**Background**

A waterways authority inspects locks, weirs and bridges from boats and scaffolds. It wants a waterproof quadcopter inspection drone that one crew can launch from a bank or a boat, and that survives rain and a landing on the river. It buys by tender and keeps its own workshop. About 150 a year will be ordered. This is a premium tool: reliability and repair count for more than price.

**Goals**

- Carry a 3.5 kg payload from land to land. Payloads hang from four M4 points on a 30 × 50 mm pattern.
- Hover for 10 minutes with that payload, and for 20 minutes with the camera alone.
- With the camera alone, land on calm fresh water, float upright with the battery opening at least 20 mm above the surface, and take off again.
- Carry the authority's action camera in its dive case (68 × 51 × 26 mm, 145 g). Aim it from 20° above the horizon to straight down, and keep it level while the craft banks 30°.
- Work in winds of up to 8 m/s.

**Constraints**

- At most 5.5 kg ready to fly, with battery and camera but no payload.
- Inside a 1.5 m circle with the blades in any position, and at most 450 mm high.
- 22.2 V lithium packs, to suit the existing chargers.
- Air up to 30 °C, rain and spray. No water inside after 30 minutes afloat.
- A hard landing of 7 g on level ground, drifting, with full payload, must do no damage.
- The battery is changed in the field with one common hand tool.
- The workshop replaces propellers, motors and legs with hand tools, without opening the hull.
- Power to the rotors can be cut from outside.

**Design reasoning**

**What the water and the payload ask**

I size for 4.8 kg ready to fly, so 8.3 kg with payload.

- Hover: 8.3 × 9.81 / 4 = 20.4 N per rotor.
- Landing at 7 g: 7 × 8.3 × 9.81 / 4 = 142 N up on each leg, with 24 N across for drift.
- Afloat, the camera and its mount are under water, and the rotors must stay above it.

**Decisions**

1. **Four rotors on fixed arms.** 18 inch propellers on a 900 mm diagonal sweep a circle of 900 + 457 = 1,357 mm, with 179 mm between neighbouring tips. Folding arms would pack smaller, but four hinges would have to pass motor leads and air through a seal. The size limit allows fixed arms, so there are no hinges to seal. A quadcopter cannot stay up after losing a motor, and at 8.3 kg its fall can kill, so the manual forbids flying it over people.

2. **The hull is the float.** Two separate floats for 5 kg would be tubes of 80 × 500 mm, beside the camera and in its view. A closed hull 270 mm square and 85 mm deep does the job instead. I estimate 6.7 litres up to its deck and a waterline 239 mm above the feet. The deck is at 266 mm and the propeller hubs at 283.5 mm.

3. **The battery stands upright.** The 72 × 61 × 184 mm pack could lie in the hull, but it would cut a 184 mm hole through the frame. Standing, it passes a well of 93 × 68 mm, which also takes packs of up to 91 × 64 mm. The dome over it is 135 mm high, which lifts the control antennas and the vent well above the water. The centre of mass rises, so the metacentric height must be worked out before release.

4. **Two plates carry the main loads.** Aluminium plates of 1.21 and 1.52 mm, 31 mm apart, hold four root blocks, and laminate webs keep the thin plates from buckling. The payload hangs on posts screwed to the lower plate, so the belly only seals round them. The arms are aluminium tube, 22.2 × 0.9 mm. Landing is their worst case: the foot stands 136 mm outboard of the block's mouth and 227 mm below the tube, so with drift along the arm (142 × 136 + 24 × 227) / 309 mm³ = 80 MPa, against a yield of about 240. Carbon tubes would save perhaps 0.1 kg. Aluminium takes reamed holes and threads directly, and the thrust covers the mass.

5. **Motors in closed pods.** A bare motor can run wet, but its bearings and magnets then live in river water. Each motor sits in a turned cup with an O-ring under the cap and a lip seal on the shaft. The price is heat: I estimate 38 W lost in loaded hover and 0.55 W/K shed, so 30 + 38 / 0.55 = 99 °C at the case. That calls for 200 °C wire, 180 °C magnets and FKM seals. A pod quenched on landing draws air through its arm from the hull, past a membrane, and the hull breathes through another high in the dome.

6. **Rotor drive without gears.**
   - Torque: about 0.46 N m in loaded hover, against 0.52 rated. The peak of 0.8 N m at 28.5 A gives 35 N, and each controller is good for 40 A.
   - Thrust reserve: 4 × 35 / (8.3 × 9.81) = 1.7.
   - Shaft: the flight controller holds roll and pitch to 120°/s. With an estimated propeller inertia of 3.7e-4 kg m² that gives 2 × 3.7e-4 × 644 × 2.09 = 1.0 N m. The bearings, 19 mm apart, take 52 N each. The 4.98 mm seat sees 1,000 / 12.1 = 83 MPa, reversing every turn.
   - Arm: peak thrust bends the tube to 35 × 309 / 309 = 35 MPa.

7. **Legs that cannot twist.** Each leg is two 1.52 mm plates, 16 mm apart, joined by three webs. Drift turns the leg about its tube with 24 × 0.227 = 5.4 N m, so a lug on the pod collar enters a notch in the leg clamp.

8. **Heat leaves through the belly.** The controllers are bonded to two finned plates that close windows in the belly. 10 W each over 0.025 m² at 9 W/m²K, with 0.04 W/K to the inside, gives 38 K.

9. **A gimbal that works under water.** Two potted direct-drive motors turn the camera.
   - Roll: about 0.026 N m at full roll, so 0.078 at 3 g. The motor gives 0.075 rated and 0.12 peak.
   - Pitch: the axis passes through the camera's centre of mass, so under 0.001 N m against 0.012 rated.
   - Standoffs stop roll at ±40° and pitch at 105° down and 35° up, which leaves 15° for the craft's lean. Against 8 m/s of wind it shows about 0.1 m²: 1.2 × 38 Pa × 0.1 m² = 4.6 N, and I allow as much again for the rotors. Under 47 N of weight that is a lean of 11°; stops at 95° and 25° would leave only 5°. The camera passes closest to the roll motor short of 95° down, so the wider stops cost no clearance there.
   - Four dampers of 2.5 N/mm under 250 g bounce at 32 Hz, below the slowest hover at 59 Hz.

10. **Screws that clamp metal, not foam.** The sponge gaskets are squeezed from 3 to 2 mm, down to aluminium spacers through the plastic. Closed nuts stop water that runs down a screw.

**Bought parts and wiring**

- Bought: motors, propellers, controllers, flight controller, receivers, 12 Ah pack, camera, gimbal motors, seals, connectors and fasteners.
- Four motors peak at 4 × 28.5 = 114 A, behind a 125 A fuse. A sealed rocker in the shoulder holds the main electronic switch on.
- The motor leads lie coiled in the arm with 100 mm of slack, so their plugs come out at the pod. Controller leads allow a finned plate to drop 40 mm.

**Making, at 150 a year**

- Hull halves and dome: formed ASA sheet, routed. The number does not repay injection moulds of this size.
- Seam strips and socket liners: printed ASA.
- Centre plates, rings, leg plates, leg webs and gimbal brackets: laser-cut aluminium, the brackets bent.
- Frame webs, tray, backboard and shelf: routed laminate.
- Pod parts, adapters and posts: turned, the pod parts also milled or drilled.
- Root blocks and leg clamps: milled from bar.
- Arm tubes: sawn, with reamed dowel holes.
- Finned plates: routed and skived.
- Gaskets, tube plugs and battery pad: cut from silicone sponge, nitrile rubber and foam.
- Power board: four-layer FR4, etched and reflowed.

**Assembly**

1. Build each arm on the bench, with pod, liner and root block.
2. Bond arms, webs and plates on a fixture that holds the posts and pods.
3. Fit tray, nut frames, payload socket and seam strips in the lower hull, and lower the frame in.
4. Screw on the finned plates from below and plug in the motors from above.
5. Close the seam with the upper hull and clamp on the legs.
6. Fit electronics, gimbal, battery and dome. Test for leaks, calibrate, set the turning limit of 120°/s, then fit the propellers.

**Service.** For a motor: remove propeller, adapter and cap, undo four screws, cut the sealant and lift the pod. A leg comes off with two clamp screws.

**Check against the brief**

- Payload 3.5 kg: met on paper in flight, with a calculated thrust reserve of 1.7. Four M4 studs on 30 × 50 mm: met.
- Hover: to be tested. Loaded, the rotors take 4 × (0.46 N m × 490 rad/s + 38 W) = 1,050 W; with the controllers' losses and the electronics, 266 Wh × 0.8 / 1,085 W gives 12 minutes; with the camera alone, about 480 W gives 26.
- Floating upright and taking off again: to be tested. The estimated waterline leaves 27 mm to the deck; at 5.5 kg it would leave 17, so the craft must weigh no more than about 5.3.
- Camera aim: met on paper, with +35° to −105° in pitch and ±40° in roll. At the estimated lean of 11° in 8 m/s of wind, the brief's aim asks +31° and −101°. The lean itself is still to be measured in the wind trial. The dive case is drawn to size, with two M3 threads and a potted lead; the authority must say whether its own can take them.
- Wind of 8 m/s: to be tested.
- Mass 5.5 kg: to be weighed. The budget was 4.2 kg, and the parts as drawn bring the estimate to 4.8.
- Size: met, 1,357 mm across and 403 mm high.
- 22.2 V: met by the 6S pack; whether its XT90 plug suits the chargers is still to be asked.
- Heat at 30 °C, rain and spray, and 30 minutes afloat: to be tested.
- Landing at 7 g: not met yet, then to be tested by drops. The arm tube holds on paper. The thin leg plates under side load are still to be worked out at their web slots. The payload plate's rear bar fails on paper where stud holes nick it: simply supported, 88 N × 17 mm / 6.1 mm³ = 245 MPa against about 240, so it must be made wider or thicker.
- Battery change with one tool: met with a screwdriver, but it means eight screws each time, which is slow.
- Motors, propellers and legs from outside: met.
- Outside switch: not shown. The rocker is drawn, but the transistors it holds on aren't in the model yet; they must be chosen for 114 A and their heat calculated.

**Weak spots I accept**

- Water landings end at about 5.5 kg, so 0.7 kg of payload. Ditched with 3.5 kg, the craft hangs on its dome.
- The arm tubes are bonded, so a bent one comes back to the maker.
- The arms' first bending mode, 44 Hz at most, is crossed as the rotors spin up.
- With fretting in the adapter, the shaft seat's stress at 200°/s would rise to about 219 MPa against an endurance limit near 260. A break would throw a propeller and drop the craft, so the flight controller holds roll and pitch to 120°/s, at some cost in gusts: 219 × 120 / 200 = 131 MPa. That joint needs a life test.

design.py (build123d, millimetres) builds the pieces and their assembly, and ends with product, the parts list, where each made piece names the folder of its shop programs. Its other words: bodies: what moves as one, the first standing still; joins: how the copies of a body hold; joints: a tree, each at 0 in the pose drawn; stops: copies that meet at the end of a range; cables: drawn only; order: each copy with the way it comes from, and how far; show: about six seconds of the product at work; carries: the load of its use; yearly: how many are made in a year; spec: the ratings, loads, sizes and flows of such a product; drives: what moves each axis; tools: tool points with their payload; balances: it walks, flies, swims or balances; tolerances: datums, sizes and fits that matter, by piece. Part 1 of 3:

FILE: design.py
"""Waterproof inspection quadcopter. The nose points to +x; the switch is on the right side, -y."""

import functools
import math

from build123d import *


UP = (Align.CENTER, Align.CENTER, Align.MIN)
DOWN = (Align.CENTER, Align.CENTER, Align.MAX)
SIDES = (1, -1)
CUT = Mode.SUBTRACT
PX, NX, PY, NY, PZ, NZ = (1, 0, 0), (-1, 0, 0), (0, 1, 0), (0, -1, 0), (0, 0, 1), (0, 0, -1)

# Layout
REACH = 450  # centre to each rotor axis
ARM_Z = 227  # arm axes and hull seam
ARMS = (315, 225, 135, 45)  # front right, rear right, rear left, front left
PROP_TURNS = (90, 87, 90, 90)
TUBE_D, TUBE_WALL = 22.225, 0.9
TUBE_FROM, TUBE_TO = 97, 420
TUBE_SEAT = 22.4  # leaves a glue line of 0.09
TUBE_END_GAP = 1  # to the shoulders in block and collar, so that the dowels alone place a tube sawn to +-0.3
PIN_D, PIN_L, PIN_HOLE = 3, 8, 3.02  # dowels place and clock block and collar on the tube
CLEAR = {2: 2.4, 2.5: 2.9, 3: 3.4}  # clearance holes
CLOSE = {2: 2.2, 2.5: 2.7, 3: 3.2}  # the same, where a screw takes shear
PITCH = {2: 0.4, 2.5: 0.45, 3: 0.5, 12: 1, 16: 1.5}  # of the threads; M12 and M16 are fine

# Afloat: it displaces 6.7 litres up to the deck, so it lands on water at 5.5 kg at most, which is 0.7 kg of load; the waterline is then at z 249.
# The full 3.5 kg is carried from land to land. Ditched with it, the craft hangs on its dome, with vent and control antennas still in the air.
WALL, SEAM_GAP = 1.5, 0.1  # the wall, and the halves' glue line
HULL_HALF, HULL_CORNER = 135, 152  # centre to the walls, and to the cut corners
HULL_DRAFT, HULL_EDGE, HULL_UPRIGHT_EDGE = 3, 8, 18
SHOULDER, SHOULDER_BLEND = 30, 28  # slope along both sides, and its radius into the deck
DECK, DECK_CREASE = 39, 20  # above the seam
BELLY, BELLY_CREASE = 46, 32  # below the seam
SOCKET_D, SOCKET_END, SOCKET_BLEND = 38, 215, 9
MOUTH_D, MOUTH_END = 22.5, 220
DECK_Z, BELLY_Z = ARM_Z + DECK, ARM_Z - BELLY
FLOOR_Z = BELLY_Z + WALL
LAP, LAP_T, LAP_GLUE = 6, 1.3, 0.1  # strips and liners lap the whole seam: width on each half, wall, glue line
LAP_LAND, LINER_FROM = 1, 202  # the strips' square edge, and where they meet the liners
SWITCH_Y, SWITCH_HOLE = -121, 20
SWITCH_Z = DECK_CREASE + (HULL_HALF - DECK_CREASE * math.tan(math.radians(HULL_DRAFT)) + SWITCH_Y) * math.tan(math.radians(SHOULDER))
PORT_AT, PORT_D, PORT_FLANGE = (54, -37), 16, 2  # payload socket, M12 17-pole, no prouder than the posts
PORT_FLAT, PORT_PLAY, PORT_HEXAGON = 6.5, 0.1, 20  # a flat on its thread keys it in hull and tray, and its flange takes a spanner
PORT_SEAL_D, PORT_SEAL_T, PORT_SEAL_GAP = 20, 1, 0.8  # across, and thick when free and squeezed

# Hatch and dome
HATCH = (232, 178, 38, 52)  # length, width, rear and nose corner radii
RING_W, RING_T = 11, 2.28
RIM_W, BACKING_W = 14, 12.5  # deck under the gasket
GASKET_T, GASKET_GAP = 3, 2  # soft closed-cell silicone sponge, 35 kPa: free, and squeezed down to a stop at each screw
STOP_D, STOP_HOLE = 6, 6.2  # the aluminium stops pass through the skins, so that a screw clamps only metal: 58 MPa at 0.5 N m
HATCH_STOP, SPREADER_STOP = GASKET_GAP + 2 * WALL, GASKET_GAP + WALL
HATCH_SCREWS = [(110.5, 0), (80, 78.5), (0, 83.5), (-100, 75), (-110.5, 0), (-100, -75), (0, -83.5), (80, -78.5)]
BLIND_NUT_HOLE, BLIND_NUT_SHANK, BLIND_NUT_THREAD = 4.2, 1.4, 6.5  # closed-end clinch nuts M3
DOME_BASE, DOME_TOP = (-93, 96, 69), (-90, 25, 41)  # rear, nose, half width
DOME_H, DOME_FULL, DOME_CROWN, DOME_FOOT = 135, 2.3, 6, 4
DOME_Z = DECK_Z + GASKET_GAP
DOME_HOLE, DOME_REAR_R = 6.4, 65  # round each stop, and the rear wall's radius across
# Two ports high in the rear wall, each under a membrane outside: the hull's vent, and the barometer's static port. The barometer is sealed
# on its port with 0.3 ml of air, so it lags by under 0.1 s and feels nothing of the hull's warmth
VENT_Z, STATIC_Z, VENT_D, BAROMETER = 118, 100, 6, (14, 5)
MEMBRANE = (12, 0.2, 0.5)  # across, and its faces above the wall, on its adhesive ring

PLATE_T, UPPER_T, LOWER_T = 1.5, 1.21, 1.52  # laminate, and the two main plates; the lower one carries the payload
BLOCK_FROM, BLOCK_TO, BLOCK_W, BLOCK_H = 95, 141, 12, 31
BLOCK_WALL, BLOCK_BLEND, BLOCK_CORE = 1.2, 7.5, 21.5  # milled from flat bar, bored for the tube
PEGS, PEG_L, PEG_HOLE, PEG_TIP = (105, 131), 6, 3.1, 17.4  # dowels into both plates; the inner pair also enters the tube
LOWER_Z, UPPER_Z = ARM_Z - BLOCK_H / 2 - LOWER_T, ARM_Z + BLOCK_H / 2  # undersides of the plates
PLATE_NOSE, PLATE_TAIL, PLATE_SIDE, PLATE_ARM = 86, -90, 66, 26
PLATE_WINDOW_X, PLATE_WINDOW = 48, (40, 46)
WELL_REAR, WELL_W = -76, 68  # takes packs to 91 x 64 x 200, the size of 22,000 to 24,000 mAh
BACKBOARD_X, BACKBOARD_W, BACKBOARD_T, BACKBOARD_H = 17, 76, 2, 140
STRAPS_Z, STRAP_W, STRAP_T = (268, 304), 20, 1
TRAY_Z, TRAY_HALF = FLOOR_Z + PLATE_T, 49  # its top, and half its width
POSTS_X, POST_Y = (28, -44), 42  # four M3 on 72 x 84
ROLL_Y = 6  # the gimbal's middle plane
NOSE_POST = (81, ROLL_Y)  # between the gimbal's dampers
PAYLOAD_POSTS = [(x, side * POST_Y) for x in POSTS_X for side in SIDES]
POSTS = [*PAYLOAD_POSTS, NOSE_POST]
POST_D, POST_FLANGE, POST_PROUD, POST_THREAD, POST_HOLE = 6, (10, 1.5), 3, 7, 6.4
POST_Z = BELLY_Z - POST_PROUD
FRAME_WEBS = [(0, 52, 0), (0, -52, 0), (74, 0, 90), (-82, 0, 90)]  # x, y and turn; they keep the plates from buckling
FRAME_WEB_L, FRAME_WEB_T, FRAME_WEB_WINDOW = 96, 1.5, (46, 15)
PLUG_FROM = 110
PLUG_T, LEAD_D, LEAD_HOLE, LEAD_R = 3, 2.6, 2.4, 6
POD_VENT_D, POD_VENT = 3, (8, 0.3)  # the pod breathes through its arm into the hull; the membrane lies on the plug's wet side
COIL_FROM, COIL_PITCH, COIL_TURNS = 135, 30, 5.5  # the leads lie coiled in the tube, with 100 of slack
BULLET, BULLET_PIN = (4.6, 20, 11), (3.5, 8)  # phase connectors in their sleeves: across, socket and plug long
BULLET_AT, BULLET_Z, BULLET_R = 370, 4.8, 2.7  # their joints, in line with the collar's lead way
GROMMET_BORE, GROMMET_D, GROMMET_L = 2.7, 3.2, 2

# Electrics
BATTERY = (72, 61, 184)
PAD = (88, 61, 3)
# A finned spreader closes a window on each side of the belly, and carries two controllers; six screws free it from below.
# The belly lies outside the rotors' wash: 10 W on 0.025 m2 at 9 W/m2K, with 0.04 W/K to the inside, lift it 38 K, to 68 C on a 30 C day
SPREADER_Y, SPREADER, SPREADER_WINDOW, SPREADER_FRAME = 76, (164, 48, 1.5), (125, 26), (145, 49)
SPREADER_CORNER = 3
FINS, FIN_FIRST, FIN_PITCH, FIN = 5, 15.5, 5, (0.5, 10)  # skived, from the inboard side
SPREADER_HOLES = [(x, side * 19) for x in (-67, 0, 67) for side in SIDES]
SPREADER_SCREWS = [(x, side * SPREADER_Y + y) for side in (-1, 1) for x, y in SPREADER_HOLES]
SPREADER_Z, SPREADER_FRAME_T = BELLY_Z - GASKET_GAP, 1.52
ESC, ESC_X, ESC_SOCKET_X = (46, 24, 5), 38, -6
MR60, MR60_PITCH = (21, 8.4, 9, 8), 6  # motor plugs: wide, thick, socket and plug high
VIDEO, VIDEO_AT = (24, 24, 7), (-34, 53)  # under the hatch; the upper plate takes its 2 W
BOARD_X, BOARD_W, BOARD_T, BOARD_CORNER = (15, 84), 98, 1.6, 4
BOARD_AT = 7  # the board's origin, from which its holes and sockets are measured
BOARD_HOLES = [(x, y) for x in (38, 74) for y in (30, -30)]
STACK = [(BOARD_AT + x, y) for x, y in BOARD_HOLES]
SPACER_H, PILLAR_H, DAMPER_H = 8, 12, 8
BOARD_Z = UPPER_Z + UPPER_T + SPACER_H
SHELF_Z = BOARD_Z + BOARD_T + PILLAR_H
XT90_X, XT90_PITCH, XT90_PIN = 22.5, 11, 5
XT60, XT60_PITCH, XT60_PIN = (15.6, 8.2, 7.7, 16), 7.2, 2.7  # AMASS XT60PW-F and its plug: wide, thick, pins to face, plug long
XT60_BACK, XT60_NOSE = 1.9, 7.7
XT60_TAB, XT60_TAB_PITCH, XT60_TAB_AHEAD = (0.6, 1.7), 13.5, 6  # slots for its two mounting tabs
OUTLET_X, OUTLET_Y = {1: 63.5, -1: 26.5}, 41  # for the front and the rear arms
EDGE_SOCKET_X, VIDEO_SOCKET = 45, (20, -26)
AUTOPILOT, AUTOPILOT_X = (39, 52, 15), 56.5
GEL, GEL_PITCH = 6, (24, 38)  # four cubes, G = 25 kPa: the autopilot sways at 22 Hz and bounces at 39 Hz
RADIO, RADIO_X = (22, 32, 8), -67  # under the dome's top
GIMBAL_BOX, GIMBAL_BOX_AT = (32, 26, 9), (-34, -53)  # the gimbal's controller stays in the dry, under the hatch
ANTENNA, ANTENNA_Z = (36, 10, 1), 106  # the control antennas stand high on the dome's two sides
VIDEO_ANTENNA_X, VIDEO_ANTENNA_UP = -50, 8  # high under the left shoulder
GPS_X = -32
COMPASS, COMPASS_Y, COMPASS_Z = (16, 16, 4), 24, 20  # on the rear wall, 160 from the pack's leads
FUSE = (12, 8, 41)

# Pod, from the rotor axis at arm height; -x is inboard
# Heat: hovering with full payload a motor loses 38 W at most, and its closed pod sheds 0.55 W/K in the wash: case 100 C and winding 150 C
# on a 30 C day. So the motor has 200 C wire and 180 C magnets and stands on thermal paste, and the pod's seals are FKM, good for 200 C.
SLEEVE_D, SLEEVE_FROM, FLARE_D, FLARE = 25.5, -56, 31, (-38, -34)
SEAT_W, SEAT_TOP, SEAT_T = 33, 1, 4
SEAT_HOLE = 16  # lets air at the cup's floor
KEEL_L, KEEL_W, KEEL_BLEND = 7, 7, 3.3  # lug under the sleeve; it holds the collar's dowel
KEEL_X = SLEEVE_FROM + KEEL_L / 2
KEY_L, KEY_W = 4, 6.9  # the lug runs on into a notch in the leg clamp, and clocks it
BEAD = 1.6  # sealant between collar and cup
BED, BED_FROM = 0.6, 19.5  # its bed rings the lead way: up the saddle, and in a groove of the seat from this radius
SEAT_RING, SEAT_RING_POCKET = (4, 1), (6, 0.75)  # an O-ring seals the cup's floor round each motor screw
RAMP_X = -19  # a 45 degree web runs from here down to the sleeve
LEAD_WAY_D, LEAD_WAY_Z, LEAD_WAY_TO = 13, 4.5, -25  # from the tube to the cup
CUP_D, CUP_WALL, CUP_FLOOR, CUP_H = 51, 1, 2.5, 30.5
MOTOR_BASE, MOTOR_PILOT, MOTOR_FLOOR = 34, 34.04, 1.5  # a recess in the floor centres the motor under the seal
FLANGE_D, FLANGE_T = 63, 3
ORING, ORING_SEAT = (49, 1.5), (53, 1.15)
CAP_SCREWS, CAP_SCREW_R, CAP_SCREW_FIRST, CAP_SCREW_SEAT = 5, 29, -14, 3
CAP_RIM, CAP_BRIM, CAP_CONE, CAP_BOSS = 5, 1.5, (8, 10.5), (5.7, 13.5)
CAP_BODY_R, LUG_HALF, NOTCH_W, CAP_COVE = 27.5, 11, 4, 1.5
CAP_SPIGOT, CAP_ROOM = (48.92, 3.5), ((23.6, 5.6), (7, 9.5))
SEAL, SEAL_LEAD_IN, SHAFT_HOLE = (5, 9, 2), 0.3, 6
SCREW_SEAL = (6.4, 1)  # bonded washer under each motor screw
MOTOR_PCD, SHAFT_D, SHAFT_TIP_D, SHAFT_TIP = 25, 5, 4, 61.5  # outrunner base: four M3 on 25; the tip centres the propeller
MOTOR_BEARING, MOTOR_BEARINGS_Z, MOTOR_STACK = (5, 13, 4), (3, 22), (9, 16)  # the stack's foot and height
SHIM, CLIP_GROOVE, CLIP_T = (7, 0.5), 4.8, 0.6  # the shim bears on the inner ring alone
LEAD_Z, LEAD_PITCH = 4, 2.8  # the leads leave the motor side by side, so far above its base
LEAD_SLOT, LEAD_SLEEVE = (11.6, 5.6), (1, 2)  # their way out of the cup, which passes their plugs; its grommet's wall and length
CUP_Z = ARM_Z + SEAT_TOP
MOTOR_Z, CAP_Z = CUP_Z + MOTOR_FLOOR, CUP_Z + CUP_H
ADAPTER_D, ADAPTER_H, ADAPTER_BORE, SET_SCREW_Z = 17, 8, SHAFT_D, 4
ADAPTER_SEAT_L, ADAPTER_NECK = 6.5, 4.2  # the bore ends in a cone, which stops on the shaft's
SHAFT_SEAT, SHAFT_RUN_OUT = 4.98, 1  # a slip fit in the adapter; it runs out above the seal's track
SHAFT_SLOPE = 30  # of the seat's cone and the flats' ramps, over which the seal's greased lip slides
FLATS_ACROSS, FLAT_L, FLAT_ROOT = 4, 2.8, 0.5  # a flat for each set screw takes the torque, and its upper ramp holds the adapter on
SET_SCREW_L, SET_SCREW_POINT = 6, 2.3  # ISO 4026, flat point, tightened to 0.4 N m
PROP_Z = 283.5  # underside of the hub
ADAPTER_Z = PROP_Z - ADAPTER_H

# Propeller 18 x 5.5, a balanced carbon stock part
HUB_HALF, HUB_W, HUB_T, HUB_SCREWS = 14, 17, 4, 12  # hub: bore 4, two M3 holes 12 apart
BLADE = [  # radius; leading edge ahead, up; trailing edge ahead, up; thickness; edge land; camber
    (HUB_HALF, HUB_W / 2, HUB_T / 2, -HUB_W / 2, HUB_T / 2, HUB_T, HUB_T, 0),
    (22, 8.7, 2.2, -8.7, 1.2, 4, 3.4, 0),
    (31, 9.7, 3.2, -10.6, -1.4, 4, 2, 0.2),
    (42, 11.6, 4.4, -15.2, -5, 4, 1.2, 0.8),
    (55, 13.8, 5.3, -20.6, -7.2, 3.8, 1, 1.4),
    (70, 15.5, 5.7, -24, -7.3, 3.6, 0.9, 1.8),
    (90, 16.4, 5.4, -24, -5.6, 3.3, 0.9, 1.9),
    (110, 16.7, 4.9, -22, -3.6, 3, 0.9, 1.8),
    (130, 16.8, 4.4, -19, -2.1, 2.7, 0.9, 1.6),
    (150, 16.6, 3.9, -15.6, -0.9, 2.4, 0.9, 1.4),
    (175, 16, 3.6, -10.8, 0.4, 2, 0.9, 1.1),
    (198, 15.2, 3.4, -6, 1.5, 1.7, 0.9, 0.8),
    (212, 13.6, 3.3, -3, 2.1, 1.5, 0.9, 0.6),
    (220, 10.8, 3.2, -1.2, 2.5, 1.3, 0.9, 0.4),
    (225, 6.8, 3.1, -0.1, 2.7, 1.1, 0.9, 0.2),
    (228.5, 2.4, 3, 0.6, 2.9, 0.9, 0.9, 0),
]

CLAMP_FROM, CLAMP_L, CLAMP_D, CLAMP_BORE, CLAMP_GAP = 367, 26.5, 27.5, 22.25, 1
EAR_Y, EAR_H, EAR_L, EAR_BLEND, CLAMP_SCREW_Y, CLAMP_NOTCH = 17.5, 6, 12, 3.5, 14, 6.4
EAR_ROOT, KEY_NOTCH_X = 5.5, 19.4  # the ears' blend into the ring, and where the notch for the collar's key ends
LUG_W, CHEEK_T, LUG_TOP, LUG_BOTTOM, LUG_L = 16, 4.5, -10, -22.5, 14.5
TONGUE_L, TONGUE_TOP = 17, -11.5  # the cheeks run on between the plates, so that all three screws carry the leg
LEG_T, LEG_SPACER_D, LEG_SPACER_HOLE = 1.52, 5, 5.02
LEG_HOLES = [(354, 210, 2.5), (370.5, 210, 2.5), (378.5, 209, 3)]  # into the spacer, then two into the cheeks
LEG_OUTLINE = [(350, 217, 2), (350, 189, 30), (289.7, 14.5, 3), (271.5, 7.3, 4.8), (277.1, -1.8, 4.8),
               (294, 8.2, 7), (371, 193, 20), (371, 203, 4), (384.5, 203, 5), (384.5, 217, 3),
               (366.6, 217, 0.5), (366.6, 218.8, 1), (362, 218.8, 1), (360, 217, 1)]
LEG_LEAN, WEB_FIRST, WEB_PITCH = 20.8, (296.1, 22), 85
WEB_L, WEB_TAB, WEB_WINDOW, WEB_PLAY = 26, 19, (20, 11), 0.15
SLOT_EAR = (3.4, 1.2)  # relief across each end of a tab's slot

# Payload plate: a load hangs on four M4 studs on 30 x 50 behind the gimbal, so that no screw of the user's points at the belly,
# or on the posts' blind threads in the plate's place
PAYLOAD_T, PAYLOAD_X, PAYLOAD_PITCH, STUD = 2.28, -25, (30, 50), (4, 12)
PAYLOAD_STUDS = [(PAYLOAD_X + end * PAYLOAD_PITCH[0] / 2, side * PAYLOAD_PITCH[1] / 2) for end in SIDES for side in SIDES]
RAIL_W, BAR_W = 12, 10

# Gimbal
ROLL_X, ROLL_Z, ROLL_MOTOR = 44, 146, (28, 22)  # over the camera's centre of mass, close under the belly
PITCH_X, PITCH_Z, PITCH_MOTOR = 107.5, 125, (18, 12)  # through the camera's centre of mass
ROLL_RANGE, PITCH_RANGE = (-40, 40), (-105, 35)  # pitch has 15 to spare at each end, for the craft's lean into the wind
ROLL_PCD, PITCH_PCD = (16, 12), (11, 10)  # stator and rotor, four M2 each
BRACKET_T, YOKE_T, CRADLE_T = 2.66, 2.66, 1.52
BEND_R = {YOKE_T: 3, CRADLE_T: 2}
# The dampers stand round the 250 g that they carry, whose centre lies at x 92: two abreast behind the yoke, and two in line over the camera,
# which rolls up on both sides of them. At 2.5 N/mm each they sag 0.25 and bounce at 32 Hz, under the rotors' 59 Hz
WING_X, WING_HALF, SPINE_X = 58, 24, (113, 123)
BRACKET_HOLES = [*[(WING_X, side * WING_HALF) for side in SIDES], *[(x, 0) for x in SPINE_X]]
GIMBAL_DAMPERS = [(x, ROLL_Y + y) for x, y in BRACKET_HOLES]
BRACKET_Z = POST_Z - PAYLOAD_T - DAMPER_H  # top of its flange
BRACKET_LEG, BRACKET_SPINE, WING_W, DAMPER_STUD = 24, (18, 14), 9, 6  # the spine's width behind and over the camera
# Catch: the nose post's screw holds a sleeve in a wide hole of the bracket, and a washer 1.3 under it, which takes the gimbal beyond 6 g
CATCH_SLEEVE, CATCH_WASHER, CATCH_HOLE = (5, 12), (9, 0.8), 7.4
YOKE_TOP, YOKE_W, YOKE_POST, YOKE_HUB = 152, 6, 11, 10
CASE_X, CASE_Y, CASE_Z = (93, 119), (-19, 49), (100, 151)
LENS_Y, LENS_Z, LENS_FRAME = -2, 119.5, 34
CRADLE_Y, CRADLE_W, CRADLE_SCREWS_Y = -22.5, 16, (2, 20)  # outer face of its side
YOKE_Y = CRADLE_Y - PITCH_MOTOR[1]  # inner face of its arm
# Stops: two standoffs screwed to the yoke meet the bracket's leg, and a third meets the cradle's side and its lug
ROLL_STOP, PITCH_STOP, PITCH_STOP_R, STOP_EAR, STOP_LUG = (5, 25), (3.5, 14), 12.5, 8, (14, 4)
ROLL_STOP_R = (BRACKET_LEG + ROLL_STOP[0]) / 2 / math.cos(math.radians(ROLL_RANGE[1]))
PITCH_STOP_ANGLE = 90 + PITCH_RANGE[1] + math.degrees(math.asin((CRADLE_W + PITCH_STOP[0]) / 2 / PITCH_STOP_R))


def polar(r, angle):
    return r * math.cos(math.radians(angle)), r * math.sin(math.radians(angle))


def square_of(pcd):
    return [polar(pcd / 2, a) for a in (45, 135, 225, 315)]


def rounded(points):
    """A face through the corners (x, y, radius)."""
    face = Face(Wire.make_polygon([p[:2] for p in points]))
    for x, y, r in points:
        if r:
            face = face.fillet_2d(r, [face.vertices().sort_by_distance((x, y, 0))[0]])
    return face if face.normal_at().Z > 0 else -face


def both_sides(points):
    """Corners on the +y side, and their mirror images."""
    return points + [(x, -y, r) for x, y, r in reversed(points)]


def turned(points):
    """A solid about z from its half section (radius, z)."""
    return Solid.revolve(Face(Wire.make_polygon([(r, 0, z) for r, z in points])), 360, Axis.Z)


def hatch(inset):
    length, width, rear, nose = HATCH
    return rounded(both_sides([(length / 2 - inset, width / 2 - inset, nose - inset), (inset - length / 2, width / 2 - inset, rear - inset)]))


# ---------------------------------------------------------------- hull

def socket_end(wall):
    """The corners at a socket's end, as distance, radius and rounding: mouth, then barrel."""
    return [(SOCKET_END + 0.6 - 0.8 * wall, MOUTH_D / 2 + WALL - wall, 1 + wall), (SOCKET_END - 1 - 0.8 * wall, SOCKET_D / 2 - wall, 4.5 - wall)]


@functools.cache
def hull_form(height, crease, wall):
    """One half of the hull with its sockets, the seam on z = 0; with a wall, the room inside."""
    below, lean = 32, math.tan(math.radians(HULL_DRAFT))
    half, corner = HULL_HALF - wall + below * lean, HULL_CORNER - wall + below * lean
    short, edge = corner * math.sqrt(2) - half, HULL_UPRIGHT_EDGE - wall + below * lean
    slope = math.tan(math.radians(SHOULDER))
    shoulder = lambda z: HULL_HALF - crease * lean - (z - crease + wall * math.hypot(1, slope)) / slope
    (_, mouth, _), (_, barrel, _) = socket_end(wall)
    with BuildPart() as part:
        with BuildSketch(Plane.XY.offset(-below)):
            add(rounded(both_sides([(half, short, edge), (short, half, edge), (-short, half, edge), (-half, short, edge)])))
        extrude(amount=below + height - wall, taper=HULL_DRAFT)
        with BuildSketch(Plane.YZ):
            for side in SIDES:
                add(rounded([(side * shoulder(z), z, 0) for z in (0, 2 * height)] + [(side * 2 * HULL_HALF, 2 * height, 0)]))
        extrude(amount=2 * HULL_HALF, both=True, mode=CUT)
        fillet(part.edges().filter_by(Axis.X).group_by(Axis.Z)[-1], SHOULDER_BLEND - wall)
        smooth = part.edges().filter_by(Axis.X).filter_by_position(Axis.Z, crease + 5, height)
        fillet([e for e in part.edges() if e.bounding_box().min.Z > 0 and e not in smooth], HULL_EDGE - wall)
        stub = MOUTH_END + wall
        profile = rounded([(BLOCK_FROM, 0, 0), (stub + wall, 0, 0), (stub, mouth, 0), *socket_end(wall), (BLOCK_FROM, barrel, 0)])
        socket = Solid.revolve(profile.rotate(Axis.X, -90), 360, Axis.X)
        add([socket.rotate(Axis.Z, a) for a in ARMS])
        fillet(part.edges().filter_by(GeomType.ELLIPSE).filter_by(lambda e: e.length > 2 * SOCKET_D), SOCKET_BLEND + wall)
    return part.part


def hull_shell(height, crease):
    with BuildPart() as part:
        add(hull_form(height, crease, 0))
        add(hull_form(height, crease, WALL), mode=CUT)
        split(bisect_by=Plane.XY.offset(SEAM_GAP / 2))
    return part.part


SWITCH_PLANE = Plane((0, SWITCH_Y, SWITCH_Z), x_dir=(1, 0, 0), z_dir=(0, *polar(1, 90 + SHOULDER)))
COMPASS_PLANE = Plane((WALL - HULL_HALF + COMPASS_Z * math.tan(math.radians(HULL_DRAFT)), COMPASS_Y, COMPASS_Z), x_dir=(0, 1, 0),
                      z_dir=(math.cos(math.radians(HULL_DRAFT)), 0, -math.sin(math.radians(HULL_DRAFT))))


def make_upper_hull():
    shell, opening = hull_shell(DECK, DECK_CREASE), hatch(RIM_W)
    with BuildPart() as part:
        add(shell)
        with BuildSketch(Plane.XY.offset(DECK)):
            add(opening)
            with Locations(HATCH_SCREWS):
                Circle(STOP_HOLE / 2)
        extrude(amount=2 * WALL, both=True, mode=CUT)
        with Locations(SWITCH_PLANE):
            Cylinder(SWITCH_HOLE / 2, 4 * WALL, mode=CUT)
    return part.part


def spreader_window():
    return RectangleRounded(*SPREADER_WINDOW, 3, mode=Mode.PRIVATE)


def port_section(play):
    """The payload socket's thread with its flat; with play, the hole for it."""
    with BuildSketch(mode=Mode.PRIVATE) as sketch:
        Circle(PORT_D / 2 + play)
        with Locations((PORT_FLAT + play, 0)):
            Rectangle(PORT_D, PORT_D, align=(Align.MIN, Align.CENTER), mode=CUT)
        fillet(sketch.vertices().group_by(Axis.X)[-1], 2.5)
    return sketch.sketch


def make_lower_hull():
    """Built belly up."""
    shell, window, port = hull_shell(BELLY, BELLY_CREASE), spreader_window(), port_section(PORT_PLAY)
    with BuildPart() as part:
        add(shell)
        with BuildSketch(Plane.XY.offset(BELLY)):
            with Locations([(x, -y) for x, y in POSTS]):
                Circle(POST_HOLE / 2)
            with Locations((PORT_AT[0], -PORT_AT[1])):
                add(port)
            with Locations(SPREADER_SCREWS):
                Circle(STOP_HOLE / 2)
            with GridLocations(0, 2 * SPREADER_Y, 1, 2):
                add(window)
        extrude(amount=2 * WALL, both=True, mode=CUT)
    return part.part


def make_seam_strip():
    """Follows both halves' walls, from the liner of an arm along x round to that of an arm along y."""
    reach = LINER_FROM - LAP_GLUE
    quarter = Solid.make_box(reach, reach, LAP)
    outside, inside = (hull_form(DECK, DECK_CREASE, WALL + LAP_GLUE + t).rotate(Axis.Z, -ARMS[-1]) & quarter for t in (0, LAP_T))
    with BuildPart() as part:
        add(outside)
        add(inside, mode=CUT)
        extrude(section(inside, Plane.XY, LAP - LAP_LAND, mode=Mode.PRIVATE), amount=LAP_LAND, dir=(0, 0, 1), mode=CUT)
        mirror(about=Plane.XY)
    return part.part


def make_socket_liner():
    """Seals the tube in its socket and ties the two halves together there; z runs along the arm."""
    (nose, _, _), (shoulder, barrel, blend) = socket_end(WALL + LAP_GLUE)
    bore, length = MOUTH_D / 2, shoulder - LINER_FROM
    outer, inner = barrel - LAP_T, bore + LAP_T
    eaves = length - blend - LAP_T
    section = rounded([(outer, 0, 0), (barrel, 0, 0), (barrel, length, blend), (bore + 0.5, nose - LINER_FROM - 0.1, 0), (bore, nose - LINER_FROM - 0.6, 0),
                       (bore, 0, 0), (inner, 0, 0), (inner, eaves, 0), ((inner + outer) / 2, eaves + (outer - inner) / 2, 0), (outer, eaves, 0)])
    with BuildPart() as part:
        with BuildSketch(Plane.XZ):
            add(section)
        revolve(axis=Axis.Z)
    return part.part


def dome_section(z, grow, wall):
    """The +y half of the dome's oval at a height."""
    rear, nose, wide = (low + (high - low) * z / DOME_H + way * (grow - wall * math.hypot(1, (high - low) / DOME_H))
                        for low, high, way in zip(DOME_BASE, DOME_TOP, (-1, 1, 1)))
    unit = [polar(sum(abs(v) ** DOME_FULL for v in polar(1, a)) ** (-1 / DOME_FULL), a) for a in range(0, 181, 20)]
    side = Edge.make_spline([Vector((rear + nose) / 2 + u * (nose - rear) / 2, v * wide, z) for u, v in unit],
                            [(0, way * wide * math.radians(20), 0) for way in SIDES], parameters=list(range(len(unit))), scale=False)
    return Wire([side, Edge.make_line(side @ 1, side @ 0)])


@functools.cache
def dome_form(wall):
    """The dome above its flange: foot blend, wall and crown; with a wall, the room inside."""
    def blend(r):
        return [(r * polar(1, a)[1] / polar(1, 80)[1], r - polar(r, a)[0]) for a in range(0, 81, 20)]
    foot = [dome_section(WALL + DOME_FOOT - down, out, wall) for down, out in blend(DOME_FOOT + wall)]
    crown = [dome_section(DOME_H - DOME_CROWN + up, -back, wall) for up, back in blend(DOME_CROWN - wall)]
    half = Solid.make_loft([foot[0], crown[0]], ruled=True).fuse(Solid.make_loft(foot), Solid.make_loft(crown))
    return half.fuse(half.mirror(Plane.XZ))


DOME_LEAN = [(high - low) / DOME_H for low, high in zip(DOME_BASE, DOME_TOP)]  # of the rear, nose and side walls


def dome_rear(z):
    """On the outer face of the rear wall, z pointing out."""
    return Plane((DOME_BASE[0] + DOME_LEAN[0] * z, 0, z), x_dir=(0, 1, 0), z_dir=(-1, 0, DOME_LEAN[0]))


def make_dome():
    outside, room, flange = dome_form(0), dome_form(WALL), hatch(0)
    with BuildPart() as part:
        with BuildSketch():
            add(flange)
            with Locations(HATCH_SCREWS):
                Circle(DOME_HOLE / 2, mode=CUT)
        extrude(amount=WALL)
        add(outside, clean=False)
        add(room, mode=CUT, clean=False)
        with Locations(dome_rear(VENT_Z), dome_rear(STATIC_Z)):
            Cylinder(VENT_D / 2, 4 * WALL, mode=CUT)
    return part.part


def hatch_ring(width, thickness, hole):
    outside, inside = hatch(0), hatch(width)
    with BuildPart() as part:
        with BuildSketch():
            add(outside)
            add(inside, mode=CUT)
            with Locations(HATCH_SCREWS):
                Circle(hole / 2, mode=CUT)
        extrude(amount=thickness)
    return part.part


def make_clamp_ring():
    return hatch_ring(RING_W, RING_T, CLEAR[3])


def make_gasket():
    """Its holes grip the stops, so that it stays on the deck."""
    return hatch_ring(RIM_W, GASKET_T, STOP_D - 0.4)


def make_backing_ring():
    """Bonded under the deck. Its nuts are closed, so that water which runs down a screw goes no further."""
    return hatch_ring(BACKING_W, RING_T, BLIND_NUT_HOLE)


# ---------------------------------------------------------------- centre frame

def centre_plate_sketch():
    """What both plates share: the X outline, battery well, backboard slot, window, dowel holes and web slots."""
    tip = Vector(BLOCK_TO, PLATE_ARM / 2).rotate(Axis.Z, 45)
    near, far, step = tip.X, tip.Y, tip.Y - tip.X
    outline = rounded(both_sides([(PLATE_NOSE, PLATE_NOSE - step, 10), (far, near, 4), (near, far, 4), (PLATE_SIDE - step, PLATE_SIDE, 10),
                                  (step - PLATE_SIDE, PLATE_SIDE, 10), (-near, far, 4), (-far, near, 4), (PLATE_TAIL, -PLATE_TAIL - step, 10)]))
    slot_front, slot_end = BACKBOARD_X + BACKBOARD_T + 0.1, BACKBOARD_W / 2 + 1.2
    well = rounded(both_sides([(slot_front, slot_end, 1), (BACKBOARD_X - 0.1, slot_end, 1), (BACKBOARD_X - 0.1, WELL_W / 2, 1), (WELL_REAR, WELL_W / 2, 4)]))
    with BuildSketch(mode=Mode.PRIVATE) as sketch:
        add(outline)
        add(well, mode=CUT)
        with Locations((PLATE_WINDOW_X, 0)):
            RectangleRounded(*PLATE_WINDOW, 8, mode=CUT)
        with Locations([polar(r, a) for r in PEGS for a in ARMS]):
            Circle(PEG_HOLE / 2, mode=CUT)
        with Locations([Pos(x, y) * Rot(0, 0, turn) for x, y, turn in FRAME_WEBS]):
            SlotCenterToCenter(WEB_TAB, FRAME_WEB_T + WEB_PLAY, mode=CUT)
    return sketch.sketch


def make_lower_plate():
    shared = centre_plate_sketch()
    with BuildPart() as part:
        with BuildSketch():
            add(shared)
            with Locations(POSTS):
                Circle(CLEAR[3] / 2, mode=CUT)
        extrude(amount=LOWER_T)
    return part.part


def make_upper_plate():
    shared = centre_plate_sketch()
    with BuildPart() as part:
        with BuildSketch():
            add(shared)
            with Locations(STACK):
                Circle(CLEAR[3] / 2, mode=CUT)
        extrude(amount=UPPER_T)
    return part.part


def web(length, height, thickness, plate, window):
    """Stands between two plates; the notches beside its tabs let its shoulders seat."""
    relief = 0.65
    with BuildPart() as part:
        with BuildSketch():
            RectangleRounded(length, height, 0.5)
            Rectangle(WEB_TAB, height + 2 * plate)
            with GridLocations(WEB_TAB + 2 * relief, height, 2, 2):
                Circle(relief, mode=CUT)
            RectangleRounded(*window, 2.5, mode=CUT)
        extrude(amount=thickness)
    return part.part


def make_frame_web():
    return web(FRAME_WEB_L, BLOCK_H, FRAME_WEB_T, UPPER_T, FRAME_WEB_WINDOW)


BLOCK_L, BLOCK_STOP, BLOCK_LEAD_IN = BLOCK_TO - BLOCK_FROM, TUBE_FROM - TUBE_END_GAP - BLOCK_FROM, 0.4


def block_section():
    """A sleeve between two pads, which are bonded to the plates."""
    with BuildSketch(mode=Mode.PRIVATE) as sketch:
        Circle(TUBE_SEAT / 2 + BLOCK_WALL)
        RectangleRounded(BLOCK_W, BLOCK_H, 0.5)
        fillet([v for v in sketch.vertices() if 1 < abs(v.Y) < TUBE_SEAT / 2], BLOCK_BLEND)
        Circle(BLOCK_CORE / 2, mode=CUT)
    return sketch.sketch


def make_root_block():
    """Along x from its inner end."""
    section, r = block_section(), TUBE_SEAT / 2
    with BuildPart() as part:
        with BuildSketch(Plane.YZ):
            add(section)
        extrude(amount=BLOCK_L)
        add(turned([(0, BLOCK_STOP), (r, BLOCK_STOP), (r, BLOCK_L - BLOCK_LEAD_IN), (r + BLOCK_LEAD_IN, BLOCK_L), (0, BLOCK_L)]), rotation=(0, 90, 0), mode=CUT)
        with Locations([(at - BLOCK_FROM, 0, 0) for at in PEGS]):
            Cylinder(PIN_D / 2, BLOCK_H, mode=CUT)
    return part.part


PAD_X = BACKBOARD_X - 1 - PAD[0] / 2


def make_tray():
    """Its nose carries the fifth post, and doubles the belly round the payload socket."""
    front, rear, (nose, middle), port = POSTS_X[0] + 6, POSTS_X[1] - 6, NOSE_POST, port_section(PORT_PLAY)
    left = [(rear, TRAY_HALF, 6), (rear - 14, WELL_W / 2, 6), (WELL_REAR, WELL_W / 2, 6)]
    outline = rounded([(nose + 7, middle + 7, 6), (front, middle + 14, 4), (front, TRAY_HALF, 6), *both_sides(left), (PORT_AT[0] + 11, -TRAY_HALF, 12), (nose + 7, middle - 7, 6)])
    with BuildPart() as part:
        with BuildSketch():
            add(outline)
            with Locations(POSTS):
                Circle(POST_HOLE / 2, mode=CUT)
            with Locations(PORT_AT):
                add(port, mode=CUT)
            with Locations((PORT_AT[0] - 4, -6)):
                RectangleRounded(42, 30, 8, mode=CUT)
            with Locations((PAD_X, 0)), GridLocations(38, 0, 2, 1):
                RectangleRounded(28, 42, 6, mode=CUT)
        extrude(amount=PLATE_T)
    return part.part


def make_backboard():
    """The pack stands against it; y runs up from the tray."""
    with BuildPart() as part:
        with BuildSketch():
            RectangleRounded(BACKBOARD_W, BACKBOARD_H, 3, align=(Align.CENTER, Align.MIN))
            with Locations([(side * (BATTERY[1] / 2 + 1), z - TRAY_Z) for side in SIDES for z in STRAPS_Z]):
                SlotCenterToCenter(STRAP_W, 3, rotation=90, mode=CUT)
            with Locations((0, 36), (0, 102)):
                RectangleRounded(44, 54, 8, mode=CUT)
        extrude(amount=BACKBOARD_T)
    return part.part


def make_battery_pad():
    with BuildPart() as part:
        with BuildSketch():
            RectangleRounded(*PAD[:2], 4)
        extrude(amount=PAD[2])
    return part.part


POST_H = LOWER_Z - POST_Z
POST_SHOULDER = TRAY_Z - POST_Z


def post_outline():
    r, flange, top = POST_D / 2, POST_FLANGE[0] / 2, POST_SHOULDER + POST_FLANGE[1]
    return [(r - 0.3, 0), (r, 0.3), (r, POST_SHOULDER), (flange, POST_SHOULDER), (flange, top), (r, top), (r, POST_H - 0.3), (r - 0.3, POST_H)]


def make_payload_post():
    """Carries the payload through the belly into the frame; both threads are blind."""
    core = (3 - PITCH[3]) / 2
    hole = [(0, 0), (1.5, 0), (1.5, POST_THREAD), (core, POST_THREAD), (core, POST_THREAD + 2), (0, POST_THREAD + 2.75)]
    with BuildPart() as part:
        add(turned([(0, 0), *post_outline(), (0, POST_H)]))
        add(turned(hole), mode=CUT)
        add(turned([(r, POST_H - z) for r, z in hole]), mode=CUT)
    return part.part


def make_heat_spreader():
    """The dry face is on top; the fins hang in the open air, and +y is inboard."""
    length, _, thick = SPREADER
    with BuildPart() as part:
        with BuildSketch():
            RectangleRounded(*SPREADER[:2], SPREADER_CORNER)
            with Locations(SPREADER_HOLES):
                Circle(CLEAR[3] / 2, mode=CUT)
        extrude(amount=-thick)
        with Locations([(0, FIN_FIRST - k * FIN_PITCH, -thick) for k in range(FINS)]):
            Box(length, *FIN, align=DOWN)
    return part.part


def spreader_ring(thickness, hole):
    window = spreader_window()
    with BuildPart() as part:
        with BuildSketch():
            RectangleRounded(*SPREADER_FRAME, 4)
            add(window, mode=CUT)
            with Locations(SPREADER_HOLES):
                Circle(hole / 2, mode=CUT)
        extrude(amount=thickness)
    return part.part


def make_spreader_frame():
    """Bonded inside the belly, with closed nuts like the hatch's."""
    return spreader_ring(SPREADER_FRAME_T, BLIND_NUT_HOLE)


def make_spreader_gasket():
    return spreader_ring(GASKET_T, STOP_D - 0.4)


def make_power_board():
    with BuildPart() as part:
        with BuildSketch():
            with Locations((sum(BOARD_X) / 2, 0)):
                RectangleRounded(BOARD_X[1] - BOARD_X[0], BOARD_W, BOARD_CORNER)
            with Locations(BOARD_HOLES):
                Circle(1.6, mode=CUT)
            with Locations([(XT90_X, side * XT90_PITCH / 2) for side in SIDES]):
                Circle(XT90_PIN / 2, mode=CUT)
            with Locations([(x, side * OUTLET_Y) for x in OUTLET_X.values() for side in SIDES]), GridLocations(XT60_PITCH, 0, 2, 1):
                Circle(XT60_PIN / 2, mode=CUT)
            with Locations([(x, side * (OUTLET_Y + XT60_TAB_AHEAD)) for x in OUTLET_X.values() for side in SIDES]), GridLocations(XT60_TAB_PITCH, 0, 2, 1):
                SlotOverall(*XT60_TAB[::-1], rotation=90, mode=CUT)
        extrude(amount=BOARD_T)
    return part.part


def make_autopilot_shelf():
    (x0, y), x1 = STACK[0], STACK[-1][0]
    with BuildPart() as part:
        with BuildSketch():
            with Locations(((x0 + x1) / 2, 0)):
                RectangleRounded(x1 - x0 + 9, 2 * y + 9, 4.5)
            with Locations(STACK):
                Circle(CLEAR[3] / 2, mode=CUT)
        extrude(amount=PLATE_T)
    return part.part


# ---------------------------------------------------------------- arm and pod

TUBE_HOLES = [(PEGS[0], 1), (PEGS[0], -1), (REACH + KEEL_X, -1)]  # distance, and top or underside


def make_arm_tube():
    """Its dowel holes are reamed in one plane, and all lie within its bonds."""
    with BuildPart() as part:
        with BuildSketch(Plane.YZ):
            Circle(TUBE_D / 2)
            Circle(TUBE_D / 2 - TUBE_WALL, mode=CUT)
        extrude(amount=TUBE_TO - TUBE_FROM)
        with Locations([(at - TUBE_FROM, 0, side * TUBE_D / 2) for at, side in TUBE_HOLES]):
            Cylinder(PIN_HOLE / 2, 4 * TUBE_WALL, mode=CUT)
    return part.part


def make_tube_plug():
    """Grips the three leads and is potted round them, so that a flooded pod can't flood the hull."""
    with BuildPart() as part:
        with BuildSketch():
            Circle(TUBE_D / 2 - TUBE_WALL - 0.03)
            with PolarLocations(LEAD_R, 3):
                Circle(LEAD_HOLE / 2, mode=CUT)
            Circle(POD_VENT_D / 2, mode=CUT)
        extrude(amount=PLUG_T)
    return part.part


def collar_outline():
    """Turned outside, as radius and distance along the arm."""
    sleeve, flare, seat = SLEEVE_D / 2, FLARE_D / 2, SEAT_W / 2
    return [(sleeve, SLEEVE_FROM), (sleeve, FLARE[0]), (flare, FLARE[1]), (flare, -seat - 2), (seat, -seat), (seat, seat)]


def keel_section():
    """The sleeve's mouth with its lug, across the arm."""
    with BuildSketch(mode=Mode.PRIVATE) as sketch:
        Rectangle(KEEL_W, SEAT_W, align=(Align.CENTER, Align.MAX))
        Circle(SEAT_W / 2, mode=Mode.INTERSECT)
        Circle(SLEEVE_D / 2)
        fillet(sketch.vertices().filter_by_position(Axis.Y, -SLEEVE_D / 2, -KEEL_W), KEEL_BLEND)
    return sketch.sketch

COLLAR_STOP, KEY_X, SADDLE_R = TUBE_TO + TUBE_END_GAP - REACH, SLEEVE_FROM - KEY_L, CUP_D / 2 + BED


def collar_bore():
    r = TUBE_SEAT / 2
    return [(r + 0.5, KEY_X), (r + 0.5, SLEEVE_FROM), (r, SLEEVE_FROM + 0.5), (r, COLLAR_STOP)]


def collar_blank():
    return turned([(0, SLEEVE_FROM), *collar_outline(), (0, SEAT_W / 2)]).rotate(Axis.Y, 90)


def lead_way():
    """Drilled from the sleeve, and ends in the drill's point."""
    r = LEAD_WAY_D / 2
    return Pos(LEAD_WAY_TO, 0, LEAD_WAY_Z) * turned([(0, -LEAD_WAY_D), (r, -LEAD_WAY_D), (r, 0), (0, 0.6 * r)]).rotate(Axis.Y, 90)


def collar_underside():
    """What is cut away under the seat, seen from the side."""
    under, low = SEAT_TOP - SEAT_T, -SEAT_W / 2 - 1
    return [(RAMP_X + low - under, low, 0), (RAMP_X, under, 0), (SEAT_W, under, 0), (SEAT_W, low, 0)]


def make_pod_collar():
    underside, keel = rounded(collar_underside()), keel_section()
    with BuildPart() as part:
        add(collar_blank())
        with BuildSketch(Plane.YZ.offset(SLEEVE_FROM)):
            add(keel)
        extrude(amount=KEEL_L)
        with BuildSketch(Plane.YZ.offset(SLEEVE_FROM)):
            Rectangle(KEY_W, SEAT_W, align=(Align.CENTER, Align.MAX))
            Circle(SEAT_W / 2, mode=Mode.INTERSECT)
        extrude(amount=-KEY_L)
        add(turned([(0, KEY_X), *collar_bore(), (0, COLLAR_STOP)]), rotation=(0, 90, 0), mode=CUT)
        with Locations((KEEL_X, 0, 0)):
            Cylinder(PIN_D / 2, SEAT_W, align=DOWN, mode=CUT)
        add(lead_way(), mode=CUT)
        with Locations((0, 0, SEAT_TOP)):
            Cylinder(SADDLE_R, SEAT_W, align=UP, mode=CUT)
        with BuildSketch(Plane.XY.offset(SEAT_TOP)):  # groove for the sealant
            Circle(SADDLE_R)
            Circle(BED_FROM, mode=CUT)
            Rectangle(CUP_D, 2 * CUP_D, align=(Align.MIN, Align.CENTER), mode=CUT)
        extrude(amount=-BED, mode=CUT)
        with BuildSketch(Plane.XZ):
            add(underside)
        extrude(amount=SEAT_W, both=True, mode=CUT)
        with Locations([(x, y, SEAT_TOP) for x, y in square_of(MOTOR_PCD)]):
            Cylinder(CLEAR[3] / 2, SEAT_T, align=DOWN, mode=CUT)
            Cylinder(SEAT_RING_POCKET[0] / 2, SEAT_RING_POCKET[1], align=DOWN, mode=CUT)
        Cylinder(SEAT_HOLE / 2, SEAT_W, mode=CUT)
    return part.part


def make_sealant_bead():
    """Beds the cup in the collar's saddle and groove, fills its chamfer, and stands out as a bead all round the saddle."""
    r, floor = CUP_D / 2, SEAT_TOP - BED
    wall = [(x, SEAT_TOP + z) for x, z in cup_outline()[1::-1]]
    with BuildPart() as part:
        with BuildSketch(Plane.YZ):
            Circle(FLARE_D / 2 + BEAD)
        extrude(amount=-CUP_D)
        add(turned([(r + BEAD, floor), (r + BEAD, CUP_H), (r, CUP_H), *wall, (BED_FROM, SEAT_TOP), (BED_FROM, floor)]), mode=Mode.INTERSECT)
        add(collar_blank() - Cylinder(SADDLE_R, 2 * SEAT_W, mode=Mode.PRIVATE), mode=CUT)
        add(lead_way(), mode=CUT)
    return part.part


def cup_outline():
    r, flange = CUP_D / 2, FLANGE_D / 2
    return [(r - 1, 0), (r, 1), (r, CUP_H - FLANGE_T), (flange - 0.4, CUP_H - FLANGE_T), (flange, CUP_H - FLANGE_T + 0.4), (flange, CUP_H)]


def cup_bore():
    r, step = CUP_D / 2 - CUP_WALL, CUP_H - ORING_SEAT[1]
    return [(ORING_SEAT[0] / 2, CUP_H), (ORING_SEAT[0] / 2, step), (r, step), (r, CUP_FLOOR),
            (MOTOR_PILOT / 2 + 0.3, CUP_FLOOR), (MOTOR_PILOT / 2, CUP_FLOOR - 0.3), (MOTOR_PILOT / 2, MOTOR_FLOOR)]


CAP_ANGLES = [CAP_SCREW_FIRST + k * 360 / CAP_SCREWS for k in range(CAP_SCREWS)]
LEAD_PLANE = Plane.YZ.shift_origin((0, 0, MOTOR_FLOOR + LEAD_Z))


def make_pod_cup():
    with BuildPart() as part:
        add(turned([(0, 0), *cup_outline(), *cup_bore(), (0, MOTOR_FLOOR)]))
        with Locations(square_of(MOTOR_PCD)):
            Cylinder(CLEAR[3] / 2, MOTOR_FLOOR, align=UP, mode=CUT)
        with Locations([(*polar(CAP_SCREW_R, a), CUP_H) for a in CAP_ANGLES]):
            Cylinder(1, FLANGE_T, align=DOWN, mode=CUT)  # M2
        with BuildSketch(LEAD_PLANE):
            SlotOverall(*LEAD_SLOT)
        extrude(amount=-CUP_D, mode=CUT)
    return part.part


def make_lead_grommet():
    """A short silicone sleeve, pushed oval into the cup's slot from outside. It keeps the leads off the edge and under the bell, and lets air by."""
    (wall, length), r = LEAD_SLEEVE, CUP_D / 2
    with BuildPart() as part:
        with BuildSketch(LEAD_PLANE):
            SlotOverall(*LEAD_SLOT)
            SlotOverall(*(v - 2 * wall for v in LEAD_SLOT), mode=CUT)
        extrude(amount=-CUP_D)
        add(turned([(r - length, 0), (r, 0), (r, CUP_H), (r - length, CUP_H)]), mode=Mode.INTERSECT)
    return part.part


def cap_top():
    return [(CAP_BOSS[0], CAP_BOSS[1]), CAP_CONE, (FLANGE_D / 2, CAP_RIM)]


def cap_underside():
    r, deep = CAP_SPIGOT[0] / 2, CAP_SPIGOT[1]
    return [(r - 0.3, -deep), (r, 0.3 - deep), (r, 0), (FLANGE_D / 2, 0)]


def make_pod_cap():
    (room, _), (_, ceiling), top = *CAP_ROOM, CAP_BOSS[1]
    seat, relief = SEAL[1] / 2, cap_relief(180 / CAP_SCREWS - LUG_HALF)
    with BuildPart() as part:
        add(turned([(seat, top - SEAL_LEAD_IN), (seat + SEAL_LEAD_IN, top), *cap_top(), *cap_underside()[::-1], (room, -CAP_SPIGOT[1]), *CAP_ROOM,
                    (SHAFT_HOLE / 2, ceiling), (SHAFT_HOLE / 2, top - SEAL[2]), (seat, top - SEAL[2])]))
        with PolarLocations(0, CAP_SCREWS, CAP_SCREW_FIRST + 180 / CAP_SCREWS):
            add(relief, mode=CUT)
        with BuildSketch(Plane.XY.offset(CAP_SCREW_SEAT)):
            with PolarLocations(CAP_SCREW_R + 3, CAP_SCREWS, CAP_SCREW_FIRST):
                SlotCenterToCenter(6, NOTCH_W)
        extrude(amount=top, mode=CUT)
        with PolarLocations(CAP_SCREW_R, CAP_SCREWS, CAP_SCREW_FIRST):
            Cylinder(1.1, top, mode=CUT)
    return part.part


def cap_relief(half):
    """Between two screw lugs: the track of a bull-nose cutter that comes in radially, follows the body and leaves again."""
    r, far = CAP_BODY_R + NOTCH_W / 2, FLANGE_D / 2 + NOTCH_W
    track = Wire([Edge.make_line(polar(far, -half), polar(r, -half)), Edge.make_three_point_arc(polar(r, -half), (r, 0), polar(r, half)),
                  Edge.make_line(polar(r, half), polar(far, half)), Edge.make_three_point_arc(polar(far, half), (far, 0), polar(far, -half))])
    room = Solid.extrude(Pos(0, 0, CAP_BRIM) * Face(track.offset_2d(NOTCH_W / 2)), (0, 0, CAP_BOSS[1]))
    return room.fillet(CAP_COVE, room.edges().group_by(Axis.Z)[0])


def adapter_outline():
    r = ADAPTER_D / 2
    return [(r - 0.4, ADAPTER_H), (r, ADAPTER_H - 0.4), (r, 0.4), (r - 0.4, 0)]


def seat_cone(d):
    """Radius and height over the adapter's underside at which the cone between adapter and shaft is d across."""
    return d / 2, ADAPTER_SEAT_L + (ADAPTER_BORE - d) / 2 / math.tan(math.radians(SHAFT_SLOPE))


def adapter_seat():
    r = ADAPTER_BORE / 2
    return [(r + 0.3, 0), (r, 0.3), seat_cone(ADAPTER_BORE)]


def make_adapter():
    neck = ADAPTER_NECK / 2
    with BuildPart() as part:
        add(turned([(neck, ADAPTER_H - 0.3), (neck + 0.3, ADAPTER_H), *adapter_outline(), *adapter_seat(), seat_cone(ADAPTER_NECK)]))
        with Locations([(side * HUB_SCREWS / 2, 0) for side in SIDES]):
            Cylinder(1.5, ADAPTER_H, align=UP, mode=CUT)  # M3
        with Locations(Plane.XZ.shift_origin((0, 0, SET_SCREW_Z))):
            Cylinder(1.5, 2 * ADAPTER_D, mode=CUT)  # M3 set screws
    return part.part


def blade_line(row, hand, side):
    """Points from the leading to the trailing edge: side 1 the top, -1 the underside, 0 the camber line."""
    x, lead_y, lead_z, trail_y, trail_z, thick, land, camber = row
    points = []
    for s in (0, 0.06, 0.16, 0.3, 0.5, 0.75, 1):
        swell = 2.6 * math.sqrt(s) * (1 - s)
        z = lead_z + (trail_z - lead_z) * s + 4 * camber * s * (1 - s) + side * (land + (thick - land) * swell) / 2
        points.append(Vector(x, hand * (lead_y + (trail_y - lead_y) * s), z))
    return Edge.make_spline(points, parameters=[0, 0.12, 0.25, 0.4, 0.58, 0.79, 1])


def blade_section(row, hand):
    top, under = blade_line(row, hand, 1), blade_line(row, hand, -1)
    return Wire([top, Edge.make_line(top @ 1, under @ 1), under, Edge.make_line(under @ 0, top @ 0)])


@functools.cache
def propeller_form(hand):
    """hand 1 turns anticlockwise seen from above, -1 clockwise."""
    blade = Solid.make_loft([blade_section(row, hand) for row in BLADE])
    with BuildPart() as part:
        Box(2 * HUB_HALF, HUB_W, HUB_T, align=UP)
        add([blade, blade.rotate(Axis.Z, 180)], clean=False)
    return part.part


def propeller(hand):
    form = propeller_form(hand)
    with BuildPart() as part:
        add(form, clean=False)
        Cylinder(SHAFT_TIP_D / 2 + 0.01, 4 * HUB_T, mode=CUT)
        with Locations([(side * HUB_SCREWS / 2, 0) for side in SIDES]):
            Cylinder(1.6, 4 * HUB_T, mode=CUT)
    return part.part


def make_propeller_ccw():
    return propeller(1)


def make_propeller_cw():
    return propeller(-1)


# ---------------------------------------------------------------- leg

def clamp_section():
    """Half ring and ears, across the arm and below the split."""
    with BuildSketch(mode=Mode.PRIVATE) as sketch:
        Circle(CLAMP_D / 2)
        RectangleRounded(2 * EAR_Y, 2 * EAR_H, 1.5)
        fillet(sketch.vertices().filter_by_position(Axis.X, -CLAMP_D / 2, CLAMP_D / 2), EAR_ROOT)
        Circle(CLAMP_BORE / 2, mode=CUT)
        with Locations((0, -CLAMP_GAP / 2)):
            Rectangle(2 * CLAMP_D, CLAMP_D, align=(Align.CENTER, Align.MIN), mode=CUT)
    return sketch.sketch


CHEEK_GAP = LUG_W - 2 * CHEEK_T


def lug_ramp():
    """What is cut from the outer end of the cheeks, seen from the side: it leaves a gusset."""
    under = -CLAMP_D / 2 - 0.2
    return [(LUG_L, LUG_BOTTOM, 0), (CLAMP_L, under, 0), (CLAMP_L, LUG_BOTTOM, 0)]


def ear_reliefs():
    """What is cut from the ears beyond the screws, seen from above."""
    near, far = CLAMP_D / 2 + 0.1, EAR_Y + EAR_BLEND
    return [rounded([(EAR_L, side * far, 0), (EAR_L, side * near, EAR_BLEND), (CLAMP_L, side * near, 0), (CLAMP_L, side * far, 0)]) for side in SIDES]


CLAMP_SCREWS = [(EAR_L / 2, side * CLAMP_SCREW_Y) for side in SIDES]
SPACER_AT, *LUG_HOLES = [(r - CLAMP_FROM, z - ARM_Z, d) for r, z, d in LEG_HOLES]


def make_leg_clamp():
    section, ramp, reliefs = clamp_section(), rounded(lug_ramp()), ear_reliefs()
    with BuildPart() as part:
        with BuildSketch(Plane.YZ):
            add(section)
            with Locations((0, LUG_TOP)):
                Rectangle(CLAMP_D, CLAMP_D, align=(Align.CENTER, Align.MAX), mode=CUT)
                Rectangle(LUG_W, LUG_TOP - LUG_BOTTOM, align=(Align.CENTER, Align.MAX))
            Circle(CLAMP_BORE / 2, mode=CUT)
        extrude(amount=CLAMP_L)
        with Locations((-TONGUE_L / 2, 0, TONGUE_TOP)):
            Box(TONGUE_L, LUG_W, TONGUE_TOP - LUG_BOTTOM, align=DOWN)
        with Locations((0, 0, -CLAMP_D / 2)):
            Box(4 * CLAMP_L, CHEEK_GAP, CLAMP_D, align=DOWN, mode=CUT)
        with BuildSketch(), Locations((CLAMP_L, 0)):  # notch for the collar's key
            SlotOverall(2 * (CLAMP_L - KEY_NOTCH_X), CHEEK_GAP)
        extrude(amount=-CLAMP_D / 2, mode=CUT)
        with BuildSketch():
            add(reliefs)
        extrude(amount=LUG_TOP, mode=CUT)
        with BuildSketch(Plane.XZ):
            add(ramp)
            with Locations(SPACER_AT[:2]):
                Circle(LEG_SPACER_HOLE / 2)
            for x, z, d in LUG_HOLES:
                with Locations((x, z)):
                    Circle(d / 2)  # tapped
        extrude(amount=LUG_W, both=True, mode=CUT)
        with Locations(CLAMP_SCREWS):
            Cylinder(1.5, CLAMP_D, mode=CUT)  # M3
    return part.part


def make_clamp_cap():
    """Built crown down."""
    section, reliefs = clamp_section(), ear_reliefs()
    with BuildPart() as part:
        with BuildSketch(Plane.YZ):
            add(section)
        extrude(amount=CLAMP_L)
        with BuildSketch():
            add(reliefs)
        extrude(amount=LUG_TOP, mode=CUT)
        with Locations(CLAMP_SCREWS):
            Cylinder(CLOSE[3] / 2, CLAMP_D, mode=CUT)
        with BuildSketch(Plane.XY.offset(-EAR_H)):
            with Locations([(x, y + math.copysign(2, y)) for x, y in CLAMP_SCREWS]):
                SlotCenterToCenter(4, CLAMP_NOTCH, rotation=90)
        extrude(amount=-CLAMP_D, mode=CUT)
    return part.part


WEBS = [(WEB_FIRST[0] + along[0], WEB_FIRST[1] + along[1]) for along in (polar(k * WEB_PITCH, 90 - LEG_LEAN) for k in range(3))]


def make_leg_plate():
    outline = rounded(LEG_OUTLINE)
    with BuildPart() as part:
        with BuildSketch():
            add(outline)
            for r, z, d in LEG_HOLES:
                with Locations((r, z)):
                    Circle(CLOSE[d] / 2, mode=CUT)
            with Locations([Pos(r, z) * Rot(0, 0, -LEG_LEAN) for r, z in WEBS]):
                Rectangle(LEG_T + WEB_PLAY, WEB_TAB, mode=CUT)
                with GridLocations(0, WEB_TAB + WEB_PLAY - SLOT_EAR[1], 1, 2):
                    SlotOverall(*SLOT_EAR, mode=CUT)
        extrude(amount=LEG_T)
    return part.part


def make_leg_web():
    """x along the leg."""
    return web(WEB_L, LUG_W, LEG_T, LEG_T, WEB_WINDOW)


# ---------------------------------------------------------------- gimbal

def damper_cross(rear, spine):
    """A spine along the roll axis, with a wing on each side; rear: the x where it starts, and its half width there; spine: its width behind and over the camera."""
    (wide, narrow), nose, waist = (v / 2 for v in spine), SPINE_X[-1] + WING_W / 2, CASE_X[0]
    back, front, tip = WING_X - WING_W / 2, WING_X + WING_W / 2, WING_HALF + WING_W / 2
    return rounded(both_sides([(nose, narrow, 4), (waist, narrow, 0), (NOSE_POST[0], wide, 0), (front, wide, 3), (front, tip, 4), (back, tip, 4), (back, rear[1], 3), (*rear, 0)]))
